Subject: Powered exercise glove for stroke patients

Hello,

We supply rehabilitation clinics, and their stroke patients need to keep exercising at home. Please design a robotic glove that closes and opens a weak right hand, together with its tabletop power box. We expect to make 30,000 sets a year.

The glove is for size M hands, 166 to 185 mm long and 80 to 95 mm wide, with fingers about 18 mm thick. Our size chart puts knuckle to middle joint at 37 mm on the index and little fingers and 33 mm on the other two, and middle joint to end joint at 37 mm on the three long fingers. The last joint to the tip is about 25 mm. The thumb's two joints are 29 mm apart.

From straight, each long finger should curl at least 170 degrees in all, the little finger 130 and the thumb 110. A stroke should take no more than 6 s each way. The hand should hold a 0.1 kg practice ball between thumb, index and middle finger. Therapists want to leave out any digit, and to let the sound hand start the movement.

The fingers are often limp or curled, so one carer must be able to put the glove on within three minutes. There must be no electrics on the weak hand. At pause, or if power fails, the glove must let go.

The glove with its lead may weigh 200 g and the whole set 800 g. The box must fit a bedside tray, within 150 x 130 x 65 mm without plugs, and work with the hand 0.8 m away. It should run 1.4 hours on a charge, charge from 5 V USB, and be quiet enough to talk over. We want two years of daily use, about 200,000 strokes, indoors and against damp skin.

We mould plastics and sew soft goods. Our toolroom can't keep up many different moulds, so parts should repeat from finger to finger, and the line has no skilled fitters.

Regards,
Product manager, home therapy

## Design

**What the fingers ask for**

The ball weighs 1 N. From the index finger's knuckle to its tip is 37 + 37 + 25 = 99 mm, so one finger carrying the ball alone needs 0.1 N m at the knuckle. Shared among three digits it is about 0.03 N m. Pinched from the sides, the ball hangs by friction: if the coefficient is 0.5, the thumb presses with 1 N and each finger with half that, which takes about 0.06 and 0.05 N m. A stiff hand and the glove's own cloth come on top, so I aim for about 0.2 N m at each joint with the hand open.

With no electrics allowed on the hand, motors must sit in the box. Cables could bring the force across. A tendon 10 mm from the joint needs 22 N for 0.22 N m, presses the joint together with that force, and runs through the palm where the ball should be. Five fingers also need a bundle of sheaths. Air needs one hose, and bellows on the back of the hand push to close it and pull to open it.

**A bellows over each joint**

One long bellows per digit would be simple to connect, but would need a mould for nearly every digit and would push over the bones as well as the joints. I put a separate section over each driven joint, between rigid blocks 18 mm long. Two lengths then cover the hand: eight short sections of 15.3 mm and five long ones of 22.3 mm. With the blocks they give pitches of 33.3 and 36.8 mm, which match the size chart; the thumb's end joint lies 4 mm behind the middle of its section. At the ends of size M the hand differs by about 5%, so the farthest joint moves 4 mm, still under its 22.3 mm section.

The little finger gets two sections. Its middle bone is only about 20 mm long and the shortest pitch is 33.3 mm, so a third section would miss the end joint, which is not driven.

The bellows is 16 mm outside and 9 mm at the roots, with a 0.42 mm wall. Its mean diameter is 12.1 mm, so 100 kPa gives 11.5 N. The axis is 9 mm above the cloth, the cloth is 1.5 mm thick and the joint lies 9 mm below the skin: a lever of 19.5 mm and 0.22 N m. The thumb's joints are turned about 25 degrees, which leaves 0.20 N m. A 12 mm bellows with folds of the same depth gives 5.1 N, less than half. A 20 mm one reaches 10 mm below its axis, so it would have to stand higher on the hand.

At 70 degrees a short section must grow by about 19.5 x 1.22 = 24 mm. Plain LDPE would yield in folds that open so far, so the grade is an olefin elastomer, a low-density ethylene copolymer of 80 Shore A. I estimate up to 43% strain in the folds. They are blow moulded between plates that close on the hot bulges. The necks are blown wider than the parison, so no pinch line crosses a seal.

**Holding air in soft necks**

Each neck has a 7.2 mm bore and stretches over a 7.9 mm ABS spigot with two 8.7 mm barbs. One seals in the cuff and the other locks in a bead. Relaxed elastomer alone may not hold for years, so every spigot is backed: a coupler by the next section, a stopper by the tip cap's nose, and the inlet nipple by two legs against its block's rear wall.

The blocks clip sideways over the necks. The seat is 8.1 mm and its throat 7.3 mm, and the spigot's nose inside the neck keeps it from slipping out. One ABS block serves 13 places, parted across its middle with one slide for the window. It is cemented over an ABS shoe that is tacked to the cloth, because cement on neoprene alone would load the jersey in peel.

**Cloth that a limp hand can enter**

A closed glove would have to be threaded over curled fingers. Here the wrist tab and the straps peel off, and the palm lies open. Each finger then enters a 30 mm band and a pocket, and the thumb a closed sleeve. The fingers' back is 1.5 mm jersey-faced neoprene, die-cut as one panel a joint, butted, cemented and blind-stitched. The wrap is 2 mm with loop pile, so hooks hold anywhere on it. Under each finger bellows a 15 x 3 mm slot opens as the knuckle bends and leaves 5 mm of cloth on each side of a 25 mm finger panel.

**Choosing digits and sharing air**

A distributor on the wrist feeds five quarter-turn hand valves, one a digit. Electric valves would put wires on the hand. The bodies are acetal, and the plugs are oiled LDPE, 0.2 mm larger than their bores. With both held to 0.07 mm the fit is always 0.06 to 0.34 mm tight. A plain stopcock would trap the air of a digit shut off under pressure, away from vent and relief valve. Straightening one joint might then raise it to about 150 kPa in a long finger and 190 kPa in the thumb or little finger, and straightening the whole digit higher still, while the parts are laid out for 150 kPa. So each plug has a recess round 80 degrees of its side. With the valve shut, it joins the digit's port to the plug's hollow top, which is open to the room. The recess opens at 32 degrees of turn and the supply closes at 36, so the digit isn't shut in at any setting between. The tubes are 6.5 x 3.5 mm silicone and bend no tighter than 13 mm.

**The box**

One diaphragm pump gives 4 L/min, +120 and -60 kPa. Two three-way solenoid valves choose between blowing and sucking. A third, normally open, vents the glove at pause, at power-off and with a flat battery. A relief valve opens at 110 kPa, and a pressure sensor reads the line for the controller. The sound hand wears a plunger switch on one finger, on a 3.5 mm jack.

In a full fist the bellows grow by 33 mL, from 27 mL. With 10 mL in the hose, filling to 100 kPa takes about 100 mL of free air. The pump moves 67 mL/s unloaded; at half that on average a stroke takes about 3 s.

Two 18650 cells hold 3.7 x 4.4 = 16.3 Wh. The draw is 6.6 W, so they last 2.5 h. USB gives the charger 5 V at 0.8 A, so a full charge takes over 4 h.

The works stand in the bottom shell, and the top is a plain lid. The pump lies in a sponge sleeve and on foam cushions to keep its hum from the case. Pump, battery, jack and valve leads end in plugs of 2, 3, 4 and 6 poles, so each fills only its own socket.

**Building and opening it**

The cloth is sewn and the shoes tacked on. Each string of bellows is joined and leak-tested, its blocks are clipped on, and these are cemented over the shoes. Valves, tubes and manifold follow. In the box, the jack, battery, pump and air line go in from above, then the clamps, board and lid. To change the battery, four case screws, four board screws and two clamp screws come out. The cemented actuators are not meant for repair at home.

**Against the brief**

- Size M: by the size chart, driven joints stay under their sections. **Missed** on most real hands: a long finger's middle bone is about 22 to 27 mm, not 37 mm, so a joint can lie 10 mm or more from the middle of its section. For a 22 mm bone even two short sections leave only 22 - 15.3 = 6.7 mm for the 18 mm block between them, less than one 8.4 mm neck, so the chart must be measured again on real hands, and the blocks, their necks and their spacing worked out anew and tested for leaks, probably with one more mould each for block, shoe, coupler and bellows. The index finger takes the same tip panel as the other fingers, which puts its pocket's end 30 mm past the last joint; a panel 4.5 mm shorter would end it at 25 mm, with no room to spare. A short last section draws the pockets of all three long fingers back by (22.3 - 15.3) / 2 = 3.5 mm, so their tip panels must then be longer by as much. **Missed** for the little finger: about 20 + 25 = 45 mm of it lies past the middle joint and its pocket ends at 30 mm, so it can't lie straight. It needs a tip panel and pocket about 20 mm longer, but as the hand closes, a pocket of that length would run into the ring finger's, so the two fingers must be laid out anew together. The model doesn't have these changes to blocks, panels and pockets yet, and the glove can't be released without the new block spacing and the little finger's longer pocket. Bands and pockets are 22 x 18.5 mm inside, so 18 mm fingers fit. The hand's width isn't shown: the finger bases have fixed places, to be tried on hands of 80 and 95 mm.
- Curl: laid out for 190, 150 and 130 degrees; to be tested. I estimate only 0.07 N m left in the fist, and 0.03 at the little finger's 80 degrees.
- Ball: enough for its weight if three digits share it, not for one finger alone in a fist; to be tested. A pinch comes close to what is left in a fist, so the cloth's friction must be measured; if it is under 0.5, the pockets need a grippier facing.
- Stroke within 6 s: about 3 s to close by estimate; both ways to be tested. Vacuum opens with only 0.6 x 0.22 = 0.13 N m, so the torque of curled hands must be measured.
- Leaving out a digit: met, with a hand valve for each.
- Starting from the sound hand: the switch and its input are there; to be tested with the control program.
- No electrics on the weak hand: met, only air reaches it.
- Letting go: met by layout. A digit whose valve is open empties through the vent valve in the box, and one whose valve is shut empties through its own plug. The plug's seal beside its recess has to be tested.
- Putting on within three minutes: to be tested.
- Mass: met, 170 g of 200 g for glove and hose, 718 g of 800 g for the set.
- Box: met, 135 x 115 x 57 mm within 150 x 130 x 65 mm.
- Reach: met, with about 1 m of hose for 0.8 m.
- Running time: met by calculation, 2.5 h against 1.4 h.
- 5 V USB: the Type-C socket stands on the board behind its opening in the case, and the supply is planned; the charger is still to be laid out on the board.
- Noise: to be tested.
- 200,000 strokes: to be tested; the folds' fatigue life is unknown. At 3 s each way the brushed pump runs 333 h, a life its maker must confirm.
- Damp skin: not shown; cloth and cement have to be tested for sweat, washing and skin irritation.
- Few moulds: parts repeat from finger to finger, with two bellows moulds and one block for all digits, but the actuators take eight moulds and the whole set 21; the new block spacing will probably add one mould each for block, shoe, coupler and bellows, and the toolroom must say whether it can keep all of these up.
- 30,000 sets a year: that is 390,000 bellows and as many blocks; cavities and cycle times are still to be worked out.
- No skilled fitters: to be tested on the line; cementing and blind-stitching the cloth need the most care.

The bellows have no guides. Against a stiff finger I expect them to arch by 8 to 16 mm. That stays open: the life test must include a stiff finger, and if arched folds rub or crack there, each section needs a guide between its blocks. Guides would add parts over every joint and aren't in the model.

design.py (build123d, millimetres) builds the pieces and their assembly, and ends with product, the parts list, where each made piece names the folder of its shop programs. Its other words: bodies: what moves as one, the first standing still; joins: how the copies of a body hold; joints: a tree, each at 0 in the pose drawn; stops: copies that meet at the end of a range; cables: drawn only; order: each copy with the way it comes from, and how far; show: about six seconds of the product at work; stands: false if it is held, hung or bolted down; mounted: what a wall, door or bench holds; slings: cloth or cord fast to two bodies; yearly: how many are made in a year; spec: the ratings, loads, sizes and flows of such a product; drives: what moves each axis; tools: tool points with their payload; tolerances: datums, sizes and fits that matter, by piece. Part 1 of 3:

FILE: design.py
"""Pneumatic hand rehabilitation glove, right hand, size M, with its pump unit."""
import math
from functools import cache
from itertools import accumulate, pairwise

from build123d import *


DRAFT = 1
FINE_DRAFT = 0.6

# Tubes: thick-walled silicone of 60 Shore A, pushed over barbs. They bend to a radius of 13 without folding, and none lies tighter
TUBE_D, TUBE_BORE = 6.5, 3.5
AIR_D = 2  # passage of the barbs
BARB_D, BARB_CREST, BARB_TIP, BARB_CONE = 4.1, 4.8, 3.7, 2.5

# Bellows: blown from a polyethylene elastomer between plates that stand apart, and close up on the hot bulges to fold them.
BELLOWS_GRADE = "olefin TPE (low-density ethylene block copolymer) for blow moulding, 80 Shore A, 20 MPa; not plain LDPE"
BELLOWS_D, BELLOWS_ROOT, CREST_R, ROOT_R = 16, 9, 0.6, 0.17
BELLOWS_WALL = 0.42
SHORT, LONG = (10, 15.3), (13, 22.3)
# Each neck is wider than the parison, so the mould doesn't pinch it: a seat in the block's wall, a bead behind it, and a cuff
SEAT_D, SEAT_L, BEAD_D, BEAD_END, NECK_L = 8, 1.7, 10.2, 4.9, 8.4
# Spigots of coupler, nipple and stopper: one barb seals in the cuff's seamless bore, one locks in the bead, and the tapered nose backs the seat against the block's throat.
# The cuff is drawn as it is blown, before it is stretched over shank and barb; its wall comes out between 0.4 and 0.9
SPIGOT_D, SPIGOT_CREST, SPIGOT_TIP, SPIGOT_L, SPIGOT_BORE = 7.9, 8.7, 6, 9, 4.4
SPIGOT_NOSE_ROOT, SPIGOT_NOSE_END = 7, 6.7
SEAL_BARB_AT, SEAL_BARB_CONE, LOCK_BARB_AT, LOCK_BARB_CONE = 1.6, 1.4, 4.4, 1.7  # from the neck's end
COLLAR_D, FLANGE_D, HEAD_T, NIPPLE_REACH, CORE_FLOOR = 10, 9, 0.7, 7, 1.3
LEG_SPAN, LEG_T, LEG_W, LEG_PLAY, LEG_ROOT_R = 11, 1.4, 3, 0.2, 0.4  # the nipple's two legs, above and below its tube

# Blocks and tip caps: open frames that clip sideways over the bellows' necks. The end folds lie flat on their walls
BLOCK_L, BLOCK_W, BLOCK_H, BLOCK_WALL, BLOCK_R, WINDOW_R = 18, 16, 18, 1.5, 1.5, 0.8
AXIS_H = 9
SEAT_PLAY, THROAT_W, MOUTH_W, THROAT_AT = 0.1, 7.3, 9.3, 3.5
CAP_W, CAP_TOP, CAP_FOOT, CAP_STEP = 17, 9.5, 14.5, (2, 0.2)  # a low step crosses the top, behind the nose
# Shoes: sewn flat to the cloth by three bar tacks each; a block or cap is then cemented over its shoe. The heel shows behind each base block
SHOE_W, SHOE_T, SHOE_HEEL, SHOE_TOE, SHOE_PLAY, LUG = 12.6, 1, 2, 5, 0.1, (1.8, 0.8)
TACK_X, TACK_Y, NEEDLE_D, TACK_DEPTH = (-6.5, 2.5), (-3.6, 0, 3.6), 1.3, 0.4

# Cloth: neoprene, faced with orange jersey or with black loop pile
CLOTH, WRAP, HOOK = 1.5, 2, 1
FINGER_W, SEAM_AT, TIP_PAST, BLIND_W = 25, 2, 5.5, 5
EASE = (15, 3)  # a slot under each bellows opens over the knuckle, and halves the cloth's pull
POCKET_DEPTH, POCKET_L, LOOP_L, SLIT_ANGLE = 20, 33.5, 30, 13
PATCH = (20, 10, 2)
THREAD, THREAD_PROUD, STITCH_PITCH, STITCH_W, STITCH_IN = 0.5, 0.15, 2.8, 2, 1.5  # zigzag stitch
FINGER_R, LITTLE_R, FINGERTIP, THUMB_R, THUMB_ROOT = 9, 7.5, (25, 9, 7), 8.4, (-22, 29, 176)
# The thumb's last bone: length, half thickness at the joint and at the nail, half width. Its joint lies a little behind the middle of its bellows
THUMB_TIP, THUMB_TIP_W, THUMB_TIP_BENT, THUMB_JOINT_BACK = (28, 7.5, 5.5), 10.5, 8.5, 4
LEVER = AXIS_H + CLOTH + FINGER_R

# Back of the hand: a level middle face; (x of its edge, roll) of the faces to each side
INDEX_FACE, RING_FACE, LITTLE_FACE = (-17, -8), (16, 8), (39, 18)
# Fingers: x, z, roll and heading of the base block; the bellows and the range of each joint
FINGERS = {
    "index": ((-32, 237), INDEX_FACE[1], -7.5, (LONG, SHORT, LONG), (65, 70, 55)),
    "middle": ((-1, 251.5), 0, 2.5, (SHORT, SHORT, LONG), (65, 70, 55)),
    "ring": ((25.1, 240.3), RING_FACE[1], 17, (SHORT, SHORT, LONG), (65, 70, 55)),
    "little": ((49, 235), LITTLE_FACE[1], 34, (SHORT, LONG), (70, 80)),
}
# Thumb: foot of its base block; heading, lean and roll; how far that block is bent back; bellows; ranges
THUMB_FOOT, THUMB_AIM, THUMB_BENT, THUMB_BELLOWS, THUMB_RANGE = (-51.7, 24.5, 197.3), (-28, 6, -72), 14, (SHORT, SHORT), (65, 65)
THUMB_OPPOSED = 25  # the wearer's thumb joints are turned so far about the thumb, and carry it across the palm to the index finger
# Knuckle panels: (x, z) of the edge from the left end of the cross seam, down, along the wrap and up to its right end; the webs have a corner radius
BACK_SEAMS = {"index": [(-17, 238), (-17, 277.5)], "middle": [(16, 241), (16, 275.5)], "ring": [(36, 238), (42, 261)]}  # where each meets the next, from wrap to web
KNUCKLE_EDGES = {
    "index": [(-45.5, 263), (-43, 248), (-42, 226.5), (-23, 228), (-22, 238), *BACK_SEAMS["index"], (-24, 277.5, 4)],
    "middle": [(-12.3, 277.5, 4.5), *BACK_SEAMS["index"][::-1], *BACK_SEAMS["middle"], (12.7, 275.5, 3)],
    "ring": [(20.4, 275.5, 3.5), *BACK_SEAMS["middle"][::-1], (14.5, 231.5), (29.5, 227.5), *BACK_SEAMS["ring"]],
    "little": [(46.5, 261, 6), *BACK_SEAMS["ring"][::-1], (37, 230), (49, 222.5), (61, 241)],
}
KNUCKLE_SEAMS = {"index": [(0, 6), (7, 9)], "middle": [(0, 2), (3, 4), (5, 7)], "ring": [(0, 2), (3, 6), (7, 8)], "little": [(0, 2), (3, 7)]}  # first and last corner of each stitched edge

# Wrap, outside: z, x from and to, y of the back and of the palm side
WRAP_ROWS = [(120, -30, 40, 1.5, 46), (135, -32, 40, 1.5, 46), (150, -34.5, 40, 1.5, 46), (165, -37, 40.5, 1.5, 46), (180, -42, 41, 1.5, 45.5),
             (195, -43.5, 42.5, 1.5, 42), (210, -43, 46, 1.5, 38.5), (225, -42, 51, 1.5, 36), (240, -41.5, 57, 1.5, 34), (255, -41.5, 62, 1.5, 31)]
WRAP_MID, WRAP_FULL = 21, (3.6, 2.15, 3, 3)  # y of the side seams; fullness of the four quarters
CUFF_AT, CUFF_TILT, WRAP_L, BAND_L = (4, 134), 6, 107.5, 48
OPENING_AT, OPENING_W = -3, 2  # the cuff opens on the palm side, under the tab
BINDING_W, BINDING_T, HEM_W = 7, 0.7, 4
ARM_ROWS = [(0, -32, 39, -1, 53), (15, -31, 38, 0, 52), (30, -30, 37, 1, 51), (45, -29, 36, 1.5, 49.5), (60, -28, 34.5, 2.5, 48), (75, -27, 33, 3, 46.5),
            (90, -26.5, 32, 3.5, 45), (105, -26, 31, 3.5, 44), (120, -26, 31, 3.5, 44), (135, -27, 32, 3.5, 44)]
PALM_END = [(250, -39, 50, 3.6, 29), (255, -38, 40, 4, 26), (259, -35, 28, 6, 22)]
TAB_W, TAB_AT = 32, (0, 46, 160)
TAB_PATH = [(4, 0), (16, -50), (5, 0), (30, -15), (30, 0), (25, -20), (18, 0)]  # flats (length, 0) and rolls (inner radius, angle)
STRAP_W, STRAP_ROOT_W = 18, 7
STRAP_PATH = [(2, -90), (17.5, 0), (16, -81), (66, 0), (40, -9), (44, 0)]
# Palm straps, sewn to the wrap's edge and led through a web: place, swing, tilt, length to the web
STRAP_ROOTS = {"index": ((-16, 1.7, 239.5), 5, 0, 36.5), "ring": ((37.3, 5.6, 245.5), -15, 2.8, 19)}
THUMB_STRAP_AT, THUMB_STRAP_TILT = (1.5, -17, 13.5), -1.4  # its tip, in the sleeve's frame
THUMB_STRAP_EDGE = [(-6, 12), (-11, 42), (-6, 55), (-1, 56), (3.5, 62), (3.5, 40), (5.5, 14)]
SLEEVE_AT = (-51, 24, 194.5)
SLEEVE_ROWS = [(-52, 59.5, 60.5, 0.5), (-50.5, 56.9, 63, 5), (-48, 54, 64.8, 8.8), (-44, 49.7, 65.4, 11.4), (-38, 43.2, 64.3, 12.4), (-32, 36.6, 61.2, 12.5), (-26, 30.1, 58.4, 12.5),
               (-20, 23.6, 55.9, 12.5), (-14, 17.1, 53, 12.5), (-8, 10.5, 50, 12.5), (-2, 4, 47.5, 12.5), (4, -2.5, 45.5, 12.5), (10, -9, 45, 12.5)]
SLEEVE_SEAM, SLEEVE_ROOT, SLEEVE_FULL, SLEEVE_FLAT = -21, 7, 2.8, (4, 4.6)  # fullness of the inner edge; and of the edge under the shoes, outside and inside
RIDGE_D, RIDGE_END = 1.6, -14

# Hand valves: place, then heading, lean and roll. The fingers' four lean toward the little finger, so each wing swings under its neighbour's
VALVES = {"index": ((-26.5, -6.6, 214.6), (-25, 0, 8)), "middle": ((-1.7, -7.3, 215.6), (1, 0, 8)), "ring": ((21.4, -7.1, 211.8), (7.5, 1.5, 12)),
          "little": ((41.2, -6.5, 212.4), (18, 9, 16)), "thumb": ((-47, 18.5, 167), (-11.5, 10, -72))}
BARREL_D, BARREL_BORE, BARREL_LOW, BARREL_TOP, VALVE_REACH = 9.6, 6.6, -6.5, 6, 10
# The oiled plug is a thin shell of LDPE, 0.2 larger than its bore. Each is held to 0.07, so it is always 0.06 to 0.34 tight: it seals, and keeps its setting with 0.02 to 0.09 N m
PLUG_TAPER, PLUG_TIGHT, PLUG_BAND, PLUG_CORE, PLUG_WEB = 1.5, 0.2, 0.07, 4.6, 2
VENT_ARC, VENT_R, VENT_LOW, VENT_TOP = 80, 2.2, -1.2, 3.4  # a recess in the plug's side, up into its hollow top: it frees a digit that is shut off
CATCH_PROUD, CATCH_L, END_PLAY = 0.22, 1.6, 0.15
HUB_D, HUB_H, WING_L, WING_W, WING_H, WING_BLEND = 10, 5.5, 27, 3.6, 3, 2
STOP_H, STOP_ARC, VALVE_TURN = 2.4, 40, 90

# Manifold: right half of its outline as (x, y, corner radius)
MANIFOLD_AT, MANIFOLD_TURN = (11, 0.2, 170.5), 3
MANIFOLD_EDGE = [(37.5, 23.5, 4), (43.2, 1, 30), (39.5, -19.5, 8), (0, -25.5, 70)]
MANIFOLD_H, MANIFOLD_SPLIT, MANIFOLD_WALL, MANIFOLD_R = 17, 8, 1.6, 0.8
RIM_W, FACE_T, FACE_GAP = 1.8, 1, 0.5
LEDGE_OUT, LEDGE_Y = 2, (-16, 3)  # a ledge at each end of the base
LIP_H, LIP_PLAY = 1.5, 0.15
PORT_PITCH, PORT_D = 18, 6  # the two halves grip each tube, which relieves its barb
FRONT_PORTS = [(k - 1.5) * PORT_PITCH for k in range(4)]
REAR_PORTS = [FRONT_PORTS[0], FRONT_PORTS[-1]]
HEADER_D, HEADER_BORE, HEADER_HALF, HEADER_REACH = 7.4, 4.4, 31, 11
BUNG_L, BUNG_FLANGE = 2, 1.2
DIRECTOR_H = 0.3  # energy director: a 90 degree ridge under the bung's flange, drawn as moulded; it melts into the distributor's end
SADDLE_X, RIB = 18, 1.2
SMALL_SCREW, SMALL_SCREW_L, SMALL_HEAD, SMALL_PILOT, SMALL_CLEAR = 2.2, 6.5, 4.2, 1.7, 2.5  # ISO 7049 ST2.2
MANIFOLD_SCREW_X, MANIFOLD_WELL_D = 36.3, 4.8
PAD = (50, 30, 4, 1.5)
THUMB_LOOP = [((-44.5, 12, 138), (0.02, -0.25, -1)), ((-45.5, 4.5, 109), (0, -0.28, -1)), ((-32, -2.5, 94), (1, -0.3, 0)), ((-17, -6.5, 107), (0.18, -0.1, 1))]
HOSE_WAY = [((44, -6, 60), (0.04, 0, -1)), ((70, -45, 3.3), (1, -0.7, 0)), ((190, -62, 3.3), (1, 0, 0)), ((250, -125, 3.3), (0, -1, 0)), ((190, -182, 3.3), (-1, 0, 0)), ((136, -125, 3.3), (0, 1, 0)),
            ((190, -74, 3.3), (1, 0, 0)), ((238, -125, 3.3), (0, -1, 0)), ((190, -170, 3.3), (-1, 0, 0)), ((148, -125, 8), (0, 1, 0.25))]  # a metre of hose, coiled on the table

# Hose plug
NOSE_L, NOSE_PLAY, SOCKET_BORE = 11.7, 0.1, 7.3  # nose and socket have the same taper
RING_BORE, RING_CORD, GROOVE_D, GROOVE_W, GROOVE_AT = 4, 2, 4.1, 2.7, 9.2  # the greased O-ring is squeezed 20%
# Bayonet: two lugs go in through notches and are turned behind the socket's flange, up to a stop. Depths count from the case's front
LOCK_D, LOCK_BORE, LOCK_WINDOW, LOCK_STOP, LOCK_TURN, LOCK_PLAY = 12, 8.3, (4.2, 6.2), 3.9, 80, 0.2
LOCK_LUG_D, LOCK_LUG_W, SEAL_AT = 9.5, 2.4, 7.2
GRIP_D, GRIP_RIBS, GRIP_RIB, GRIP_PITCH, PLUG_BARB = 10, 4, 2, 3.2, 8
GRIP_L = (GRIP_RIBS - 1) * GRIP_PITCH + GRIP_RIB

# Pump unit: its origin is on the table, its front toward -y. All its works stand in the bottom shell; the top shell is a plain lid
UNIT_AT = (135, 45, 0)
UNIT_W, UNIT_D, UNIT_H, UNIT_R, UNIT_WALL = 135, 115, 57, 32, 2.2
UNIT_LOW, UNIT_SPLIT, UNIT_TOP_R, UNIT_LOW_R, UNIT_LIP = 2, 19, 4, 9, 2.5
FLOOR, PANEL_T, PANEL_RIM, PANEL_GAP = UNIT_LOW + UNIT_WALL, 2, 6, 0.3
DECK = UNIT_H - PANEL_T - UNIT_WALL
KEY_PITCH, KEY_Y, KEY_D, KEY_HOLE, MARK_W, MARK_DEPTH = 19, -24, 12, 11, 0.15, 0.3
POWER_KEY_D, PRY_NOTCH = 14, (4, 1)  # the middle key's ring; a notch in the lid's rim, below that key
KEYS = [((k - 2) * KEY_PITCH, KEY_Y) for k in range(5)]
KEY_RINGS = [(x, y, KEY_D if x else POWER_KEY_D) for x, y in KEYS]
DISPLAY_Y, DISPLAY_WINDOW = 18, (52, 21)
SOCKET_X, PORT_Z, PLUG_HOLE, JACK_HOLE = 13, 27, 9.8, 7.8
USB_WINDOW, USB_H = (13, 7.4), 1.6  # takes the overmould of a USB Type-C plug
USB_SOCKET, USB_PROUD = (8.9, 7.3, 3.2), 0.8  # its mouth stands a little past the board's edge
SCREW, SCREW_L, SCREW_HEAD, PILOT, CLEAR, BOSS_D = 2.9, 9.5, 5.6, 2.3, 3.3, 6  # ISO 7049 ST2.9
PILOT_PAST = 1.3  # a boss's hole runs on into the deck, clear of the screw's tip
CASE_SCREWS, TOWER_TOP, WELL_D = [(-48.5, -42.5), (57, -33), (-57, 33), (57, 33)], 41, 6.4  # the first stands clear of the battery
FEET, FOOT_D, FOOT_H = [(x, y) for x in (-34, 34) for y in (-42, 42)], 10, 3
VENTS, VENT = [(30 + 5 * k, 27.5) for k in range(3)], (2, 16)
BOARD_W, BOARD_L, BOARD_CORNER, BOARD_T, BOARD_Z = 92, 107, 14, 1.6, 44
POST_Y, CASE_RIB, GUSSET = 49.2, 1.5, 6.5
BOARD_HOLE, BOARD_SCREWS = 3.2, [(-31, -POST_Y), (31, -POST_Y), (-18, POST_Y), (18, POST_Y)]
SPRING_D, SPRING_WIRE, SPRING_FREE = 9, 0.5, 12
SPRING_L = UNIT_H - PANEL_T - BOARD_Z - BOARD_T
PUMP_AT, PUMP_D, MOTOR_D, PUMP_L, MOTOR_L, PUMP_PORTS, PUMP_BARB, PUMP_TAG = (-48, 31.5, 24), 27, 24.4, 60, 31, 11, 7, 8
MUFF_X, MUFF_L, MUFF_D, MUFF_BORE, MUFF_SQUEEZE = -4, 20, 31, 26, 0.4
CRADLE_RIBS, CRADLE_PITCH, MOTOR_REST = 5, 4.5, 9  # the ribs under the sleeve; the cushion under the motor, from its end
SADDLE_W, SADDLE_T, SADDLE_SPAN, SADDLE_EAR = 16, 2, 40.6, 2.9
SOLENOID_X, SOLENOID_Y = {"vent": 17.5, "outlet": 33, "inlet": 48.5}, -9
SOLENOID, SOLENOID_HEAD, SOLENOID_BARB, SOLENOID_TAGS, SOLENOID_TAG_Z = (15, 28, 13), 8, 7, (-1.5, 1.5), 5
BATTERY_AT, BATTERY, BATTERY_PLAY = (-26.5, -12, 5.5), (68, 37, 19), 0.6
BAR_W, BAR_T, BAR_SPAN, CUSHION_L, CUSHION_T, CUSHION_SQUEEZE = 14, 2.4, 47, 20, 4, 1.3
AIR_Y, AIR_BORE, AIR_LEFT, AIR_MOUTH, SOCKET_D = -42, 4.1, 2.5, -54.8, 10.4
EARS, EAR_T = [(22.5, -POST_Y), (39.5, -POST_Y)], 2
RELIEF_D, RELIEF_BORE, RELIEF_L, RELIEF_SEAT, RELIEF_BARB = 10.4, 6.6, 13, 5, 8.2
SENSOR_AT, SENSOR, NOZZLE_D, NOZZLE_L = (22.5, AIR_Y), (10, 10, 4), 3.9, 4.5  # the board comes down with its sensor into a stub of tube on the header
SENSOR_TUBE = (6, 3)  # stretched 30% on its two nozzles, it grips them with three times the relief pressure
JACK, JACK_TAG, JACK_NUT = (8, 13, 6, 4.5), 2, 2  # body across and long, M6 x 0.5 bush and its length: for a 3.5 mm plug
FORK_W, FORK_T = 14, 2  # holds the jack
PIN_PITCH, LEAD_SOCKET, PLUG_PROUD, WIRE_D = 2, (6.25, 1.35, 4.8), 2, 1.2  # JST PH, side entry: from its pins to its mouth and to its back, and its height
# Side of the board, y, and from pole 1 on each pole's net and wire. No two have the same number of poles
CONNECTORS = {
    "pump": (-1, 13, [("VDRIVE", "red"), ("PUMP_LOW", "black")]),
    "battery": (-1, 0, [("CELL", "red"), ("GND", "black"), ("NTC", "yellow")]),
    "mirror": (-1, -12.5, [(None, None), ("SWITCH", "white"), ("GND", "black"), (None, None)]),
    "valve": (1, 20, [pole for name in reversed(SOLENOID_X) for pole in (("VDRIVE", "red"), (name.upper() + "_LOW", "black"))]),
}

# Mirror switch, worn on a finger of the sound hand: the straight finger holds its plunger in, the bent one lets it out. It lies on the table beside the pump unit
MIRROR_AT, KNIT_D, KNIT_T, KNIT_L = (20, -120), 22, 2, 52
STRIP_L, STRIP_W, STRIP_T, HOLDER_L, STRIKER_L, STRIKER_HOLE = 44, 14, 2, 18, 8, 4
SWITCH_D, SWITCH_TIGHT, PLUNGER_D, RELIEF_BOOT = 10, 0.2, 6, 5
JACK_PLUG, CORD_D = (3.5, 14, 7, 22), 3  # pin and grip, across and long
CORD_WAY = [((105, -68, 10), (-1, -0.7, -0.5)), ((70, -85, CORD_D / 2), (-1, -0.2, 0)), ((-10, -85, CORD_D / 2), (-1, 0, 0)), ((-30, -103, 12), (0, -1, 0.5))]

LOW = (Align.CENTER, Align.CENTER, Align.MIN)
HIGH = (Align.CENTER, Align.CENTER, Align.MAX)
ENDWISE = (Align.CENTER, Align.MIN, Align.CENTER)
ALONG_X, REARWARD, FORWARD, BACKWARD, FLIP = Rot(0, 90, 0), Rot(0, 0, 90), Rot(0, 0, -90), Rot(0, 0, 180), Rot(180, 0, 0)


def tan(degrees):
    return math.tan(math.radians(degrees))


def aimed(place, heading, lean, roll):
    """X runs toward the fingertips and Z out of the back of the hand; heading and roll go toward the little finger, lean toward the palm."""
    return Plane(place, x_dir=(0, 0, 1), z_dir=(0, -1, 0)).location * Rot(0, 0, -heading) * Rot(0, lean, 0) * Rot(roll, 0, 0)


def back_y(x):
    """The orange back of the hand at x."""
    (index, a), (ring, b), (little, c) = INDEX_FACE, RING_FACE, LITTLE_FACE
    return min(x - index, 0) * tan(a) + min(max(x - ring, 0), little - ring) * tan(b) + max(x - little, 0) * tan(c)


def gap(section):
    """The length of a section's folds, between two blocks."""
    return section[1]


def chain(base, sections):
    """Frames of a digit's blocks and bellows."""
    blocks, frames = [base], []
    for section in sections:
        frames.append(blocks[-1] * Pos((BLOCK_L + gap(section)) / 2, 0, AXIS_H))
        blocks.append(blocks[-1] * Pos(BLOCK_L + gap(section), 0, 0))
    return blocks, frames


BLOCKS, SECTIONS, BELLOWS, RANGES = {}, {}, {}, {}
for digit, ((x, z), roll, heading, BELLOWS[digit], RANGES[digit]) in FINGERS.items():
    BLOCKS[digit], SECTIONS[digit] = chain(aimed((x, back_y(x), z), 0, 0, roll) * Rot(0, 0, -heading), BELLOWS[digit])
BELLOWS["thumb"], RANGES["thumb"] = THUMB_BELLOWS, THUMB_RANGE
BLOCKS["thumb"], SECTIONS["thumb"] = chain(aimed(THUMB_FOOT, *THUMB_AIM) * Rot(0, -THUMB_BENT, 0), THUMB_BELLOWS)
KNUCKLES = {digit: [s * Pos(0, 0, -LEVER) for s in frames] for digit, frames in SECTIONS.items()}
KNUCKLES["thumb"][-1] *= Pos(-THUMB_JOINT_BACK, 0, 0)
DIGITS = list(BLOCKS)
VALVE_AT = {digit: aimed(place, *aim) for digit, (place, aim) in VALVES.items()}
MANIFOLD = Plane(MANIFOLD_AT, x_dir=(1, 0, 0), z_dir=(0, -1, 0)).location * Rot(0, 0, MANIFOLD_TURN)
DISTRIBUTOR = MANIFOLD * Pos(0, 0, MANIFOLD_SPLIT)
CUFF = aimed((CUFF_AT[0], WRAP_MID, CUFF_AT[1]), -CUFF_TILT, 0, 0)
toward_viewer = -Plane(BLOCKS["thumb"][0]).y_dir
SLEEVE = Plane(SLEEVE_AT, x_dir=Vector(1, 0, 0) - toward_viewer * toward_viewer.X, z_dir=toward_viewer).location
UNIT = Pos(UNIT_AT)
HOSE_PLUG = UNIT * Pos(SOCKET_X, -UNIT_D / 2, PORT_Z) * Rot(0, 0, 90)
TIP_SEAM = -(BLOCK_L + gap(LONG) - SEAM_AT)  # the last cross seam and the fingertip, from the tip cap's frame
TIP_END = CAP_FOOT - BLOCK_L / 2 + TIP_PAST


# ---------------------------------------------------------------- shared features

def half_section(points):
    """A profile of (along, radius) points, to be revolved about X."""
    return Face(Wire.make_polygon([(x, r, 0) for x, r in points]))


def barb_profile(root, tip):
    return [(root, BARB_D / 2), (tip - BARB_CONE, BARB_D / 2), (tip - BARB_CONE, BARB_CREST / 2), (tip, BARB_TIP / 2)]


@cache
def barb(reach):
    """A solid hose barb from the origin along X."""
    with BuildPart() as part:
        revolve(half_section([(0, 0), *barb_profile(0, reach), (reach, 0)]), Axis.X)
    return part.part


def pin(d, length, draft=FINE_DRAFT):
    """A drafted post or core pin on Z, d across at its tip."""
    return Solid.make_cone(d / 2 + length * tan(draft), d / 2, length)


def passage(reach, heading=0):
    """An air passage from the origin outward in the XY plane, drafted for its core pin."""
    return Rot(0, 0, heading) * Pos(reach, 0, 0) * Rot(0, -90, 0) * pin(AIR_D, reach)


def cornered(points):
    """A face through (x, y) or (x, y, corner radius) points."""
    clockwise = sum(a[0] * b[1] - a[1] * b[0] for a, b in pairwise([*points, points[0]])) < 0
    with BuildSketch() as sketch:
        Polygon(*[p[:2] for p in (points[::-1] if clockwise else points)], align=None)
        for x, y, *radius in points:
            if radius:
                fillet(sketch.vertices().sort_by_distance((x, y, 0))[0], radius[0])
    return sketch.face()


def soft_rectangle(width, height, radius):
    with BuildSketch() as sketch:
        RectangleRounded(width, height, radius)
    return sketch.face()


def oval(x, y0, y1, z0, z1, mid, full):
    """A section across X, widest at height mid; full holds an exponent for each quarter: upper +Y, upper -Y, lower +Y, lower -Y."""
    points = []
    for k in range(24):
        c, s = math.cos((k + 0.5) * math.pi / 12 - 2), math.sin((k + 0.5) * math.pi / 12 - 2)
        n = full[(c < 0) + 2 * (s < 0)]
        r = (abs(c) ** n + abs(s) ** n) ** (-1 / n)
        points.append((x, (y0 + y1) / 2 + r * c * (y1 - y0) / 2, mid + r * s * (z1 - mid if s > 0 else mid - z0)))
    return Wire(Edge.make_spline(points, periodic=True, parameters=list(range(25))))


def hand_form(rows, inset=0):
    """A smooth solid through upright rows of the hand, in the cuff's frame."""
    upright = CUFF.inverse() * aimed((0, 0, 0), 0, 0, 0)
    return Solid.make_loft([upright * oval(z, inset - x1, -inset - x0, inset - y1, -inset - y0, -min(WRAP_MID, (y0 + y1) / 2 + 5), WRAP_FULL) for z, x0, x1, y0, y1 in rows])


def flat_length(run, turn, thickness):
    return math.radians(abs(turn)) * (run + thickness / 2) if turn else run


def stations(path, thickness):
    """Where each flat and roll of a path begins in the flat blank, and its whole length."""
    return [0, *accumulate(flat_length(run, turn, thickness) for run, turn in path)]


def path_frames(path, thickness):
    """The frame of the underside at the start of each flat and roll, and at the end; rolls turn down."""
    frames = [Location()]
    for run, turn in path:
        frames.append(frames[-1] * (Pos(0, 0, -run) * Rot(0, -turn, 0) * Pos(0, 0, run) if turn else Pos(run, 0, 0)))
    return frames


def rolled(blank, path, thickness):
    """Cloth cut to the blank and laid along a path of flats and rolls."""
    with BuildPart() as part:
        for (run, turn), (a, b), frame in zip(path, pairwise(stations(path, thickness)), path_frames(path, thickness)):
            for strip in (blank & Pos((a + b) / 2, 0) * Face.make_rect(b - a, 200)).faces():
                if turn:
                    box = strip.bounding_box()
                    across = Face.make_rect(box.size.Y, thickness, Plane.YZ.shift_origin((0, box.center().Y, thickness / 2)))
                    add(frame * Solid.revolve(across, -turn, Axis((0, 0, -run), (0, 1, 0))))
                else:
                    add(frame * Solid.extrude(Pos(-a, 0) * strip, (0, 0, thickness)))
    return part.part


def die_cut(outline, thickness):
    with BuildPart() as part:
        extrude(outline, thickness, dir=(0, 0, 1))
    return part.part


def knot(frame, x, way=1):
    """A point on a frame's X axis, with the direction in which a tube passes it."""
    return (frame * Pos(x, 0, 0)).position, Plane(frame).x_dir * way


def tube_frame(knots):
    return Plane(knots[0][0], z_dir=knots[0][1]).location


def make_tube(knots, d=TUBE_D, bore=TUBE_BORE):
    """A cut length of tube through (point, direction) knots, from its own origin."""
    edges = []
    for (a, u), (b, v) in pairwise((Vector(p), Vector(d).normalized()) for p, d in knots):
        handle = (b - a).length / (3 * math.cos(math.radians(u.get_angle(v) / 4)) ** 2)
        straight = u.get_angle(b - a) + v.get_angle(b - a) < 0.01
        edges.append(Edge.make_line(a, b) if straight else Edge.make_bezier(a, a + u * handle, b - v * handle, b))
    with BuildPart() as part:
        with BuildSketch():
            Circle(d / 2)
            Circle(bore / 2, mode=Mode.SUBTRACT)
        sweep(path=Wire([tube_frame(knots).inverse() * e for e in edges]))
    return part.part


# ---------------------------------------------------------------- actuators

def crests(section):
    """Where each fold's crest lies along a section."""
    folds, length = section
    return [(k / (folds - 1) - 0.5) * (length - 2 * CREST_R) for k in range(folds)]


def neck_line(inside):
    """A neck's wall from the end fold outward: straights of two points and arcs of three."""
    neck, top = (d / 2 - BELLOWS_WALL * inside for d in (SEAT_D, BEAD_D))
    start, end = SEAT_L + 0.2 * inside, BEAD_END - 0.2 * inside
    return [[(0, neck), (start, neck)], [(start, neck), ((start + end) / 2, top), (end, neck)], [(end, neck), (NECK_L, neck)]]


def bellows_line(section, inside=False):
    """The wall's outer or inner line from the -X neck to the +X neck."""
    xs, end = crests(section), gap(section) / 2
    pitch, crest, root = xs[1] - xs[0], BELLOWS_D / 2 - CREST_R, BELLOWS_ROOT / 2 + ROOT_R
    crest_r, root_r = CREST_R - BELLOWS_WALL * inside, ROOT_R + BELLOWS_WALL * inside
    flank = math.atan2(pitch / 2, root - crest) - math.acos((crest_r + root_r) / math.hypot(pitch / 2, root - crest))
    arc = lambda x, r, radius, *angles: [(x + radius * math.sin(a), r + radius * math.cos(a)) for a in angles]
    arcs = []
    for x in xs:
        arcs.append(arc(x, crest, crest_r, -flank if x > xs[0] else -math.pi / 2, 0, flank if x < xs[-1] else math.pi / 2))
        arcs.append(arc(x + pitch / 2, root, -root_r, flank, 0, -flank))
    arcs.pop()
    neck = [[(end + x, r) for x, r in piece] for piece in neck_line(inside)]
    shoulder = [arcs[-1][-1], *[(end - BELLOWS_WALL, SEAT_D / 2 - BELLOWS_WALL)] * inside, neck[0][0]]
    right = [list(pair) for pair in pairwise(shoulder)] + neck
    folded = [piece for a, b in pairwise(arcs) for piece in (a, [a[-1], b[0]])] + arcs[-1:]
    return [[(-x, r) for x, r in reversed(piece)] for piece in reversed(right)] + folded + right


def turned(line):
    """The solid that a line of straights and arcs gives about X, closed by a flat face at each end."""
    (start, _), (end, _) = line[0][0], line[-1][-1]
    edges = [Edge.make_line(*p) if len(p) == 2 else Edge.make_three_point_arc(*p) for p in [[(start, 0), line[0][0]], *line, [line[-1][-1], (end, 0)], [(end, 0), (start, 0)]]]
    return Solid.revolve(Face(Wire(edges)), 360, Axis.X)


def make_bellows(section):
    with BuildPart() as part:
        add(turned(bellows_line(section)))
        add(turned(bellows_line(section, inside=True)), mode=Mode.SUBTRACT)
    return part.part


def frame_section(width):
    """Across a block or cap, with the channel for its shoe and a groove for each bar tack."""
    with BuildSketch(Plane.YZ) as sketch:
        Rectangle(width, BLOCK_H, align=(Align.CENTER, Align.MIN))
        fillet(sketch.vertices().group_by(Axis.Y)[-1], BLOCK_R)
        Rectangle(SHOE_W + 2 * SHOE_PLAY, 2 * SHOE_T, mode=Mode.SUBTRACT)
        with Locations(*[(y, SHOE_T) for y in TACK_Y]):
            Rectangle(NEEDLE_D, 2 * TACK_DEPTH, mode=Mode.SUBTRACT)
    return sketch.sketch.face()


def keyhole(side):
    """The seat of a neck, open to one side through a throat that snaps over it."""
    with BuildSketch(Plane.YZ.shift_origin((0, 0, AXIS_H))) as sketch:
        Circle((SEAT_D + SEAT_PLAY) / 2)
        edge = [(0, THROAT_W / 2), (side * THROAT_AT, THROAT_W / 2), (side * (CAP_W + 1) / 2, MOUTH_W / 2)]
        add(cornered(edge + [(y, -z) for y, z in reversed(edge)]))
    return sketch.sketch.face()


def window(foot_end, top_end):
    """The open room of a block or cap, drafted toward -Y."""
    near, floor, top = BLOCK_WALL - BLOCK_L / 2 - 0.2, SHOE_T + BLOCK_WALL, BLOCK_H - BLOCK_WALL - 0.2
    outline = cornered([(near, floor, WINDOW_R), (foot_end, floor, WINDOW_R), (top_end, top, WINDOW_R), (near, top, WINDOW_R)])
    return Solid.extrude_taper(Plane.XZ.offset(-CAP_W / 2 - 0.5) * outline, (0, -CAP_W - 1, 0), FINE_DRAFT)


def block_window():
    return window(*[BLOCK_L / 2 - BLOCK_WALL + 0.2] * 2)


def cap_window():
    return window(CAP_FOOT - BLOCK_L / 2 - BLOCK_WALL - 0.7, CAP_TOP - BLOCK_L / 2 - BLOCK_WALL + 0.4)


def make_block():
    with BuildPart() as part:
        extrude(frame_section(BLOCK_W), BLOCK_L / 2, both=True, taper=FINE_DRAFT)
        add(block_window(), mode=Mode.SUBTRACT)
        extrude(keyhole(1), BLOCK_L, both=True, mode=Mode.SUBTRACT)
    return part.part


def make_tip_cap():
    rear = -BLOCK_L / 2
    with BuildPart() as part:
        extrude(Pos(rear, 0, 0) * frame_section(CAP_W), CAP_FOOT, taper=FINE_DRAFT)
        split(bisect_by=Plane((rear + CAP_FOOT - 0.1, 0, 0), z_dir=(BLOCK_H, 0, CAP_FOOT - CAP_TOP)), keep=Keep.BOTTOM)
        with Locations((rear + CAP_TOP - CAP_STEP[0], 0, BLOCK_H - CAP_TOP * tan(FINE_DRAFT) - CAP_STEP[1])):
            Box(CAP_FOOT, CAP_W, BLOCK_WALL, align=(Align.MIN, Align.CENTER, Align.MIN), mode=Mode.SUBTRACT)
        add(cap_window(), mode=Mode.SUBTRACT)
        extrude(Pos(rear - 1, 0, 0) * keyhole(-1), BLOCK_WALL + 2, mode=Mode.SUBTRACT)
    return part.part


def make_shoe():
    """In its block's frame; the block's end stops on two lugs at the heel."""
    heel, (lug_w, lug_h) = -BLOCK_L / 2 - SHOE_HEEL, LUG
    with BuildPart() as part:
        with BuildSketch():
            with Locations(((heel + SHOE_TOE) / 2, 0)):
                RectangleRounded(SHOE_TOE - heel, SHOE_W, 0.5)
            with Locations(*[(x, y) for x in TACK_X for y in TACK_Y]):
                Circle(NEEDLE_D / 2, mode=Mode.SUBTRACT)
        extrude(amount=SHOE_T)
        with Locations(*[(heel + 0.5, side * (SHOE_W - lug_w) / 2, SHOE_T) for side in (-1, 1)]):
            Box(SHOE_HEEL - 0.5 - SHOE_PLAY, lug_w, lug_h, align=(Align.MIN, Align.CENTER, Align.MIN))
    return part.part


COLLAR_HALF = BLOCK_L / 2 - NECK_L
SPIGOT_REACH = COLLAR_HALF + SPIGOT_L


def spigot_profile():
    """From the end of a neck into it, along X from the middle of its block."""
    seal = [(SEAL_BARB_AT, SPIGOT_D), (SEAL_BARB_AT, SPIGOT_CREST), (SEAL_BARB_AT + SEAL_BARB_CONE, SPIGOT_D)]
    lock = [(LOCK_BARB_AT, SPIGOT_D), (LOCK_BARB_AT, SPIGOT_CREST), (LOCK_BARB_AT + LOCK_BARB_CONE, SPIGOT_NOSE_ROOT)]
    return [(COLLAR_HALF + x, d / 2) for x, d in [(0, SPIGOT_D), *seal, *lock, (NECK_L, SPIGOT_NOSE_END), (SPIGOT_L, SPIGOT_TIP)]]


def spigot_bore(side=1, floor=0):
    return Pos(side * SPIGOT_REACH, 0, 0) * Rot(0, -90 * side, 0) * pin(SPIGOT_BORE, SPIGOT_REACH - floor)


def nipple_passage():
    return Pos(CORE_FLOOR, 0, 0) * passage(NIPPLE_REACH + CORE_FLOOR, 180)


def make_coupler():
    """Joins two sections inside a block; its collar shows between their beads."""
    half = [(COLLAR_HALF - 0.2, COLLAR_D / 2), (COLLAR_HALF, COLLAR_D / 2 - 0.4), *spigot_profile(), (SPIGOT_REACH, 0)]
    with BuildPart() as part:
        revolve(half_section([(-x, r) for x, r in reversed(half)] + half), Axis.X)
        add([spigot_bore(1), spigot_bore(-1)], mode=Mode.SUBTRACT)
    return part.part


def make_nipple():
    """Joins the inlet tube to the first section, inside the base block; its legs take the air's thrust to the block's rear wall."""
    tail = [(COLLAR_HALF, FLANGE_D / 2), *barb_profile(COLLAR_HALF, NIPPLE_REACH), (NIPPLE_REACH, 0)]
    foot, outer, inner = BLOCK_WALL + LEG_PLAY - BLOCK_L / 2, LEG_SPAN / 2, LEG_SPAN / 2 - LEG_T
    leg = [(COLLAR_HALF, outer), (foot, outer), (foot, inner), (-COLLAR_HALF, inner, LEG_ROOT_R)]
    with BuildPart() as part:
        revolve(half_section([(-x, r) for x, r in reversed(tail)] + [(COLLAR_HALF, FLANGE_D / 2), *spigot_profile(), (SPIGOT_REACH, 0)]), Axis.X)
        with BuildSketch(Plane.XZ):
            add(cornered(leg + [(x, -z, *radius) for x, z, *radius in reversed(leg)]))
        extrude(amount=LEG_W / 2, both=True)
        add([spigot_bore(floor=CORE_FLOOR), nipple_passage()], mode=Mode.SUBTRACT)
    return part.part


def make_stopper():
    """Shuts the last neck; the tip cap's nose stands behind its head."""
    head = COLLAR_HALF - HEAD_T
    with BuildPart() as part:
        revolve(half_section([(head, 0), (head, FLANGE_D / 2 - 0.4), (head + 0.4, FLANGE_D / 2), (COLLAR_HALF, FLANGE_D / 2), *spigot_profile(), (SPIGOT_REACH, 0)]), Axis.X)
        add(spigot_bore(floor=CORE_FLOOR), mode=Mode.SUBTRACT)
    return part.part


# ---------------------------------------------------------------- valves and manifold

def sector(radius, start, arc):
    """A slice of a disc about Z."""
    with BuildSketch() as sketch:
        with BuildLine():
            rim = CenterArc((0, 0), radius, start, arc)
            Polyline(rim @ 1, (0, 0), rim @ 0)
        make_face()
    return sketch.face()


def seat_radius(z):
    """The valve's bore narrows toward the catch."""
    return BARREL_BORE / 2 + z * tan(PLUG_TAPER)


def valve_bore():
    return Solid.make_cone(seat_radius(BARREL_LOW), seat_radius(BARREL_TOP), BARREL_TOP - BARREL_LOW, Plane.XY.offset(BARREL_LOW))


def make_valve_body():
    with BuildPart() as part:
        add([drafted(Face(Wire.make_circle(BARREL_D / 2)), 0, end) for end in (BARREL_TOP, BARREL_LOW)])
        with PolarLocations(0, 2):
            add(barb(VALVE_REACH))
        add([valve_bore(), *[passage(VALVE_REACH, heading) for heading in (0, 180)]], mode=Mode.SUBTRACT)
        chamfer(part.edges().filter_by(GeomType.CIRCLE).group_by(Axis.Z)[-1].sort_by(SortBy.RADIUS)[0], 0.35)
        for start in (0, 180):  # quarter-turn notches
            extrude(Pos(0, 0, BARREL_TOP - STOP_H) * sector(BARREL_D, start - STOP_ARC / 2, VALVE_TURN + STOP_ARC), STOP_H, mode=Mode.SUBTRACT)
    return part.part


def make_valve_plug():
    hub, catch = BARREL_TOP + END_PLAY, BARREL_LOW - END_PLAY
    neck, shoulder = (seat_radius(z) + PLUG_TIGHT / 2 for z in (catch, hub))
    with BuildPart() as part:
        with BuildSketch(Plane.XY.offset(hub)) as handle:
            Circle(HUB_D / 2)
            SlotOverall(WING_L, WING_W)
            fillet(handle.vertices().sort_by_distance((0, 0, 0))[:4], WING_BLEND)
        extrude(amount=HUB_H, taper=DRAFT)
        with BuildSketch(Plane.XY.offset(hub)):
            Circle(WING_L)
            Circle(HUB_D / 2 + 0.1, mode=Mode.SUBTRACT)
        extrude(amount=HUB_H - WING_H, mode=Mode.SUBTRACT)
        fillet(part.faces().sort_by(Axis.Z)[-1].edges(), 0.6)
        revolve(half_section([(catch - CATCH_L, 0), (catch - CATCH_L, neck - 0.2), (catch - 0.6, neck + CATCH_PROUD), (catch - 0.3, neck + CATCH_PROUD), (catch, neck),
                              (hub, shoulder), (hub, 0)]).rotate(Axis.Y, -90), Axis.Z)
        for start in (0, 180):  # stop lugs
            extrude(Pos(0, 0, hub) * sector(BARREL_D / 2, start - STOP_ARC / 2, STOP_ARC), -STOP_H)
        add(Pos(0, 0, hub + HUB_H) * Rot(180, 0, 0) * pin(PLUG_CORE, hub + HUB_H - PLUG_WEB, 2), mode=Mode.SUBTRACT)
        add(Pos(0, 0, catch - CATCH_L) * pin(PLUG_CORE, CATCH_L - catch - PLUG_WEB), mode=Mode.SUBTRACT)
        with Locations(ALONG_X):
            Cylinder(AIR_D / 2, BARREL_D, mode=Mode.SUBTRACT)
        with BuildSketch(Plane.XY.offset(VENT_LOW)):  # the vent: a quarter turn brings it to the digit's port
            add(sector(BARREL_D / 2, -90 - VENT_ARC / 2, VENT_ARC))
            Circle(VENT_R, mode=Mode.SUBTRACT)
        extrude(amount=VENT_TOP - VENT_LOW, mode=Mode.SUBTRACT)
    return part.part


def header_bore(side):
    return Pos(side * HEADER_HALF, 0, 0) * Rot(0, -90 * side, 0) * pin(HEADER_BORE - 2 * HEADER_HALF * tan(FINE_DRAFT), HEADER_HALF)


def port_bore(x, side):
    return Pos(x, 0, 0) * passage(HEADER_REACH, 90 * side)


def make_distributor():
    """One inlet and five outlets on a common bore"""
    ports = [(x, 1) for x in FRONT_PORTS] + [(x, -1) for x in REAR_PORTS]
    with BuildPart() as part:
        with Locations(ALONG_X):
            Cylinder(HEADER_D / 2, 2 * HEADER_HALF)
        with Locations(*[Pos(x, 0, 0) * Rot(0, 0, 90 * side) for x, side in ports]):
            add(barb(HEADER_REACH))
        add([header_bore(-1), header_bore(1)], mode=Mode.SUBTRACT)
        add([port_bore(x, side) for x, side in ports], mode=Mode.SUBTRACT)
    return part.part


def make_bung():
    """Welded into each end of the distributor"""
    seam = (HEADER_D + HEADER_BORE) / 4
    with BuildPart() as part:
        Cylinder(HEADER_D / 2, BUNG_FLANGE, align=LOW)
        Cylinder(HEADER_BORE / 2, BUNG_L, align=HIGH)
        chamfer(part.edges().sort_by(Axis.Z)[0], 0.3)
        revolve(half_section([(0, seam - DIRECTOR_H), (-DIRECTOR_H, seam), (0, seam + DIRECTOR_H)]).rotate(Axis.Y, -90), Axis.Z)
        with Locations((0, 0, -BUNG_L)):
            Cylinder(AIR_D / 2, BUNG_L, align=LOW, mode=Mode.SUBTRACT)
    return part.part


def manifold_outline(inset=0):
    outline = cornered(MANIFOLD_EDGE + [(-x, y, r) for x, y, r in MANIFOLD_EDGE[-2::-1]])
    return Face(outline.outer_wire().offset_2d(-inset)) if inset else outline


def drafted(outline, start, end, draft=DRAFT):
    """An outline at height start, drawn in by its draft toward height end."""
    upright = Solid.extrude_taper(outline, (0, 0, abs(end - start)), draft)
    return Pos(0, 0, start) * (upright if end > start else upright.mirror(Plane.XY))


def manifold_ports(d=PORT_D):
    return [Pos(x, side * 12, MANIFOLD_SPLIT) * Rot(-90 * side, 0, 0) * Solid.make_cylinder(d / 2, 16) for ports, side in ((FRONT_PORTS, 1), (REAR_PORTS, -1)) for x in ports]


def saddles(start, end):
    """Two ribs that cradle the distributor"""
    header = Pos(-HEADER_HALF, 0, MANIFOLD_SPLIT) * ALONG_X * Solid.make_cylinder(HEADER_D / 2, 2 * HEADER_HALF)
    return [drafted(Pos(x, 0) * Face.make_rect(RIB, HEADER_D + 4), start, end, FINE_DRAFT) - header for x in (-SADDLE_X, SADDLE_X)]


def manifold_room(end):
    """The hollow of either half, from the split to height end."""
    room = drafted(manifold_outline(MANIFOLD_WALL), MANIFOLD_SPLIT, end)
    return room.fillet(MANIFOLD_WALL / 4, room.faces().sort_by(Axis.Z)[-1 if end > MANIFOLD_SPLIT else 0].edges())

def make_manifold_base():
    screws = [(-MANIFOLD_SCREW_X, 0), (MANIFOLD_SCREW_X, 0)]
    with BuildPart() as part:
        add(drafted(manifold_outline(), MANIFOLD_SPLIT, 0))
        fillet(part.faces().sort_by(Axis.Z)[0].edges(), MANIFOLD_R)
        with BuildSketch() as ledges:
            add(manifold_outline(-LEDGE_OUT))
            with Locations((0, sum(LEDGE_Y) / 2)):
                Rectangle(4 * MANIFOLD_SCREW_X, LEDGE_Y[1] - LEDGE_Y[0], mode=Mode.INTERSECT)
            fillet(ledges.vertices().group_by(Axis.Y)[0] + ledges.vertices().group_by(Axis.Y)[-1], LEDGE_OUT / 2)
        add(drafted(ledges.face(), MANIFOLD_SPLIT, MANIFOLD_SPLIT - MANIFOLD_WALL))
        add(manifold_room(MANIFOLD_WALL), mode=Mode.SUBTRACT)
        add(saddles(MANIFOLD_WALL, MANIFOLD_SPLIT - 1))
        with Locations(*screws):
            add(Pos(0, 0, MANIFOLD_WALL) * pin(MANIFOLD_WELL_D + 2.6, MANIFOLD_SPLIT - MANIFOLD_WALL))
        with Locations(*[(x + math.copysign(MANIFOLD_WELL_D - 0.4, x), y) for x, y in screws]):  # a rib ties each boss to the wall
            add(drafted(Face.make_rect(2.2, RIB), MANIFOLD_WALL, MANIFOLD_SPLIT - 1, FINE_DRAFT))
        with Locations(*screws):
            add(pin(MANIFOLD_WELL_D, MANIFOLD_SPLIT - LIP_H - MANIFOLD_WALL), mode=Mode.SUBTRACT)
            Cylinder(SMALL_CLEAR / 2, MANIFOLD_SPLIT, align=LOW, mode=Mode.SUBTRACT)
            with Locations((0, 0, MANIFOLD_SPLIT)):
                Cylinder(MANIFOLD_WELL_D / 2 + LIP_PLAY, LIP_H, align=HIGH, mode=Mode.SUBTRACT)  # registers the cover's boss
        add(manifold_ports(), mode=Mode.SUBTRACT)
    return part.part


def make_manifold_cover():
    ceiling = MANIFOLD_H - FACE_T - MANIFOLD_WALL
    with BuildPart() as part:
        add(drafted(manifold_outline(), MANIFOLD_SPLIT, MANIFOLD_H))
        fillet(part.faces().sort_by(Axis.Z)[-1].edges(), MANIFOLD_R)
        add(manifold_room(ceiling), mode=Mode.SUBTRACT)
        add(drafted(manifold_outline(RIM_W), MANIFOLD_H, MANIFOLD_H - FACE_T), mode=Mode.SUBTRACT)
        add(saddles(ceiling, MANIFOLD_SPLIT + 1))
        with Locations(*[Pos(x, 0, ceiling) * Rot(180, 0, 0) for x in (-MANIFOLD_SCREW_X, MANIFOLD_SCREW_X)]):
            add(pin(MANIFOLD_WELL_D, ceiling - MANIFOLD_SPLIT + LIP_H))
            Cylinder(SMALL_PILOT / 2, ceiling, align=LOW, mode=Mode.SUBTRACT)
        add(manifold_ports(), mode=Mode.SUBTRACT)
    return part.part


def make_manifold_face():
    return die_cut(manifold_outline(RIM_W + FACE_GAP), FACE_T)


def make_manifold_pad():
    return die_cut(soft_rectangle(*PAD[:3]), PAD[3])


def hose_plug_bore(side):
    """The passage, drafted from each end to the grip's front."""
    return passage(NOSE_L) if side > 0 else passage(GRIP_L + PLUG_BARB, 180)


def socket_radius(depth):
    """The socket's bore, so far behind the case's front."""
    return SOCKET_BORE / 2 - (depth - SEAL_AT) * tan(FINE_DRAFT)


def lock_lugs(start, end, play=0):
    """The bayonet's two lugs on the X axis, toward -Y and +Y."""
    with BuildPart() as part:
        with BuildSketch(Plane.YZ.offset(start)):
            Circle(LOCK_LUG_D / 2 + play)
            Rectangle(2 * LOCK_LUG_D, LOCK_LUG_W + 2 * play, mode=Mode.INTERSECT)
        extrude(amount=end - start)
    return part.part


def make_hose_plug():
    """The nose points along X from the grip's front."""
    nose, groove, root = lambda x: socket_radius(x) - NOSE_PLAY / 2, GROOVE_D / 2, (LOCK_BORE - LOCK_PLAY) / 2
    front, rear, lugs = GROOVE_AT + GROOVE_W / 2, GROOVE_AT - GROOVE_W / 2, (LOCK_WINDOW[0] + LOCK_PLAY, LOCK_WINDOW[1] - LOCK_PLAY)
    outline = [(NOSE_L, 0), (NOSE_L, nose(NOSE_L) - 0.5), (NOSE_L - 0.6, nose(NOSE_L - 0.6)), (front, nose(front)), (front, groove), (rear, groove), (rear, nose(rear)),
               (SEAL_AT - LOCK_PLAY, nose(SEAL_AT)), (lugs[1], root)]
    for k in range(GRIP_RIBS):
        x = -k * GRIP_PITCH
        outline += [(x, nose(0) if k else root), (x - 0.15, GRIP_D / 2 - 0.4), (x - 0.55, GRIP_D / 2), (x - GRIP_RIB + 0.55, GRIP_D / 2), (x - GRIP_RIB + 0.15, GRIP_D / 2 - 0.4), (x - GRIP_RIB, nose(0))]
    outline += [(-x, r) for x, r in barb_profile(GRIP_L, GRIP_L + PLUG_BARB)] + [(-GRIP_L - PLUG_BARB, 0)]
    with BuildPart() as part:
        revolve(half_section(outline), Axis.X)
        add(lock_lugs(*lugs))
        add([hose_plug_bore(1), hose_plug_bore(-1)], mode=Mode.SUBTRACT)
    return part.part


def port(x, side):
    return DISTRIBUTOR * Pos(x, 0, 0) * Rot(0, 0, 90 * side)


def leaving(frame, root, tip):
    return [knot(frame, root), knot(frame, tip)]


def entering(frame, tip, root):
    return [knot(frame, tip, -1), knot(frame, root, -1)]


TUBES = {"hose": leaving(port(REAR_PORTS[1], -1), HEADER_D / 2, 26) + HOSE_WAY + entering(HOSE_PLUG * BACKWARD, GRIP_L + 30, GRIP_L)}
for digit, x in zip(DIGITS, FRONT_PORTS + REAR_PORTS[:1]):
    start = leaving(port(x, -1), HEADER_D / 2, 26) + [(p, -Vector(d)) for p, d in reversed(THUMB_LOOP)] if digit == "thumb" else leaving(port(x, 1), HEADER_D / 2, 21.5)
    TUBES[digit + " feed"] = start + entering(VALVE_AT[digit] * BACKWARD, VALVE_REACH - 1, BARREL_D / 2)
    TUBES[digit + " inlet"] = leaving(VALVE_AT[digit], BARREL_D / 2, VALVE_REACH - 1) + entering(BLOCKS[digit][0] * Pos(0, 0, AXIS_H) * BACKWARD, NIPPLE_REACH, COLLAR_HALF)


# ---------------------------------------------------------------- cloth

def seen_from(frame, other, x, y):
    """A point of the other frame, in this frame's plane."""
    return tuple((frame.inverse() * other * Pos(x, y, 0)).position)[:2]


def on_panel(digit, x, z):
    """A point of the back of the hand, in the frame of a knuckle panel."""
    plane = Plane(BLOCKS[digit][0])
    return tuple(plane.to_local_coords(Vector(x, plane.origin.Y + (x - plane.origin.X) * tan(FINGERS[digit][1]), z)))[:2]


def knuckle_outline(digit):
    base, first = BLOCKS[digit][:2]
    edge = [(*on_panel(digit, x, z), *radius) for x, z, *radius in KNUCKLE_EDGES[digit]]
    return [seen_from(base, first, SEAM_AT, FINGER_W / 2), *edge, seen_from(base, first, SEAM_AT, -FINGER_W / 2)]


def eased(outline, joint):
    """A panel of the back, with its slot across the joint."""
    with BuildPart() as part:
        with BuildSketch():
            add(outline)
            with Locations(joint):
                SlotOverall(*EASE, rotation=90, mode=Mode.SUBTRACT)
        extrude(amount=CLOTH, dir=(0, 0, 1))
    return part.part


def make_knuckle_panel(digit):
    return eased(cornered(knuckle_outline(digit)), BLOCKS[digit][0].inverse() * SECTIONS[digit][0] * Pos(0, 0, -AXIS_H))


FINGER_L, TIP_JOINT = BLOCK_L + gap(SHORT), Pos(-(BLOCK_L + gap(LONG)) / 2, 0)


def finger_edges(digit):
    """A frame in the middle of each long edge of a finger panel, with the cloth toward +Y."""
    return [BLOCKS[digit][1] * Pos(SEAM_AT + FINGER_L / 2, 0) * turn * Pos(0, -FINGER_W / 2) for turn in (Location(), BACKWARD)]


def make_finger_panel():
    return eased(Pos(SEAM_AT + FINGER_L / 2, 0) * Face.make_rect(FINGER_L, FINGER_W), Pos(FINGER_L / 2, 0))


def round_ended(start, end, width):
    with BuildSketch() as sketch:
        with Locations((start, 0)):
            Rectangle(end - start - width / 2, width, align=(Align.MIN, Align.CENTER))
        with Locations((end - width / 2, 0)):
            Circle(width / 2)
    return sketch.face()


def make_fingertip_panel():
    return eased(round_ended(TIP_SEAM, TIP_END, FINGER_W), TIP_JOINT)


def make_seam(*lines, inset=STITCH_IN, width=STITCH_W):
    """A zigzag stitch to the left of each line on the cloth's face."""
    with BuildPart() as part:
        with BuildSketch(Plane.XY.offset(THREAD_PROUD - THREAD)):
            for line in lines:
                count = round(2 * line.length / STITCH_PITCH)
                stitches = [line @ (k / count) + (line % (k / count)).rotate(Axis.Z, 90) * (inset + (-1) ** k * width / 2) for k in range(count + 1)]
                add([Face.make_rect((b - a).length + THREAD / 2, THREAD, Plane((a + b) / 2, x_dir=b - a, z_dir=(0, 0, 1))) for a, b in pairwise(stitches)])
        extrude(amount=THREAD)
    return part.part


def hem(corners):
    """An open line through corners; the second may have a radius."""
    with BuildLine() as edge:
        points = [corner[:2] for corner in corners]
        FilletPolyline(*points, radius=corners[1][2]) if len(corners[1]) > 2 else Polyline(*points)
    return edge.wire()


def make_knuckle_seam(digit):
    return make_seam(*[hem(knuckle_outline(digit)[first:last + 1]) for first, last in KNUCKLE_SEAMS[digit]])


def make_back_seam(digit):
    """The blind stitch that joins a knuckle panel to the next"""
    return make_seam(Edge.make_line(*[on_panel(digit, x, z) for x, z in BACK_SEAMS[digit]]), inset=0, width=BLIND_W)


def make_cross_seam():
    """The blind stitch across a finger, under its shoe"""
    return make_seam(Edge.make_line((SEAM_AT, THREAD - FINGER_W / 2), (SEAM_AT, FINGER_W / 2 - THREAD)), inset=0, width=BLIND_W)


def make_finger_seam():
    return make_seam(Edge.make_line((-FINGER_L / 2, 0), (FINGER_L / 2, 0)))


def make_fingertip_seam():
    half = FINGER_W / 2
    with BuildLine() as edge:
        Line((TIP_SEAM, -half), (TIP_END - half, -half))
        CenterArc((TIP_END - half, 0), half, -90, 180)
        Line((TIP_END - half, half), (TIP_SEAM, half))
    return make_seam(edge.wire())


def pocket_form(inset, length=POCKET_L):
    """The pad side of a fingertip: its mouth at x = 0, its rim at z = 0."""
    half = FINGER_W / 2 - inset
    with BuildPart() as part:
        with BuildSketch():
            add(round_ended(POCKET_L - length, POCKET_L - inset, 2 * half))
        extrude(amount=POCKET_DEPTH - inset)
        fillet(part.faces().sort_by(Axis.Z)[-1].edges().sort_by(Axis.X)[1:], half - 0.5)
    return part.part


def make_pocket():
    with BuildPart() as part:
        add(pocket_form(0))
        add(pocket_form(CLOTH), mode=Mode.SUBTRACT)
    return part.part


LOOP_PATH = [(POCKET_DEPTH - FINGER_W / 2, 0), (FINGER_W / 2 - CLOTH, -180), (POCKET_DEPTH - FINGER_W / 2, 0)]


def make_loop():
    """The pocket's rear band; its front edge falls back toward the pad, which leaves the slit."""
    length = stations(LOOP_PATH, CLOTH)[-1]
    with BuildPart() as part:
        add(rolled(Pos(length / 2, 0) * Face.make_rect(length, LOOP_L), LOOP_PATH, CLOTH))
        split(bisect_by=Plane((0, LOOP_L / 2, 0), z_dir=(tan(SLIT_ANGLE), 1, 0)), keep=Keep.BOTTOM)
    return part.part


def wrap_half(length, side, outside=0, inside=WRAP, across=(-70, 70)):
    with BuildPart() as part:
        add(hand_form(WRAP_ROWS, outside))
        with Locations((0, across[0], side * 30)):
            Box(length, across[1] - across[0], 60 if side else 120, align=(Align.MIN, Align.MIN, Align.CENTER), mode=Mode.INTERSECT)
        add(hand_form(WRAP_ROWS, inside), mode=Mode.SUBTRACT)
    return part.part


def make_wrap():
    return wrap_half(WRAP_L, 1)
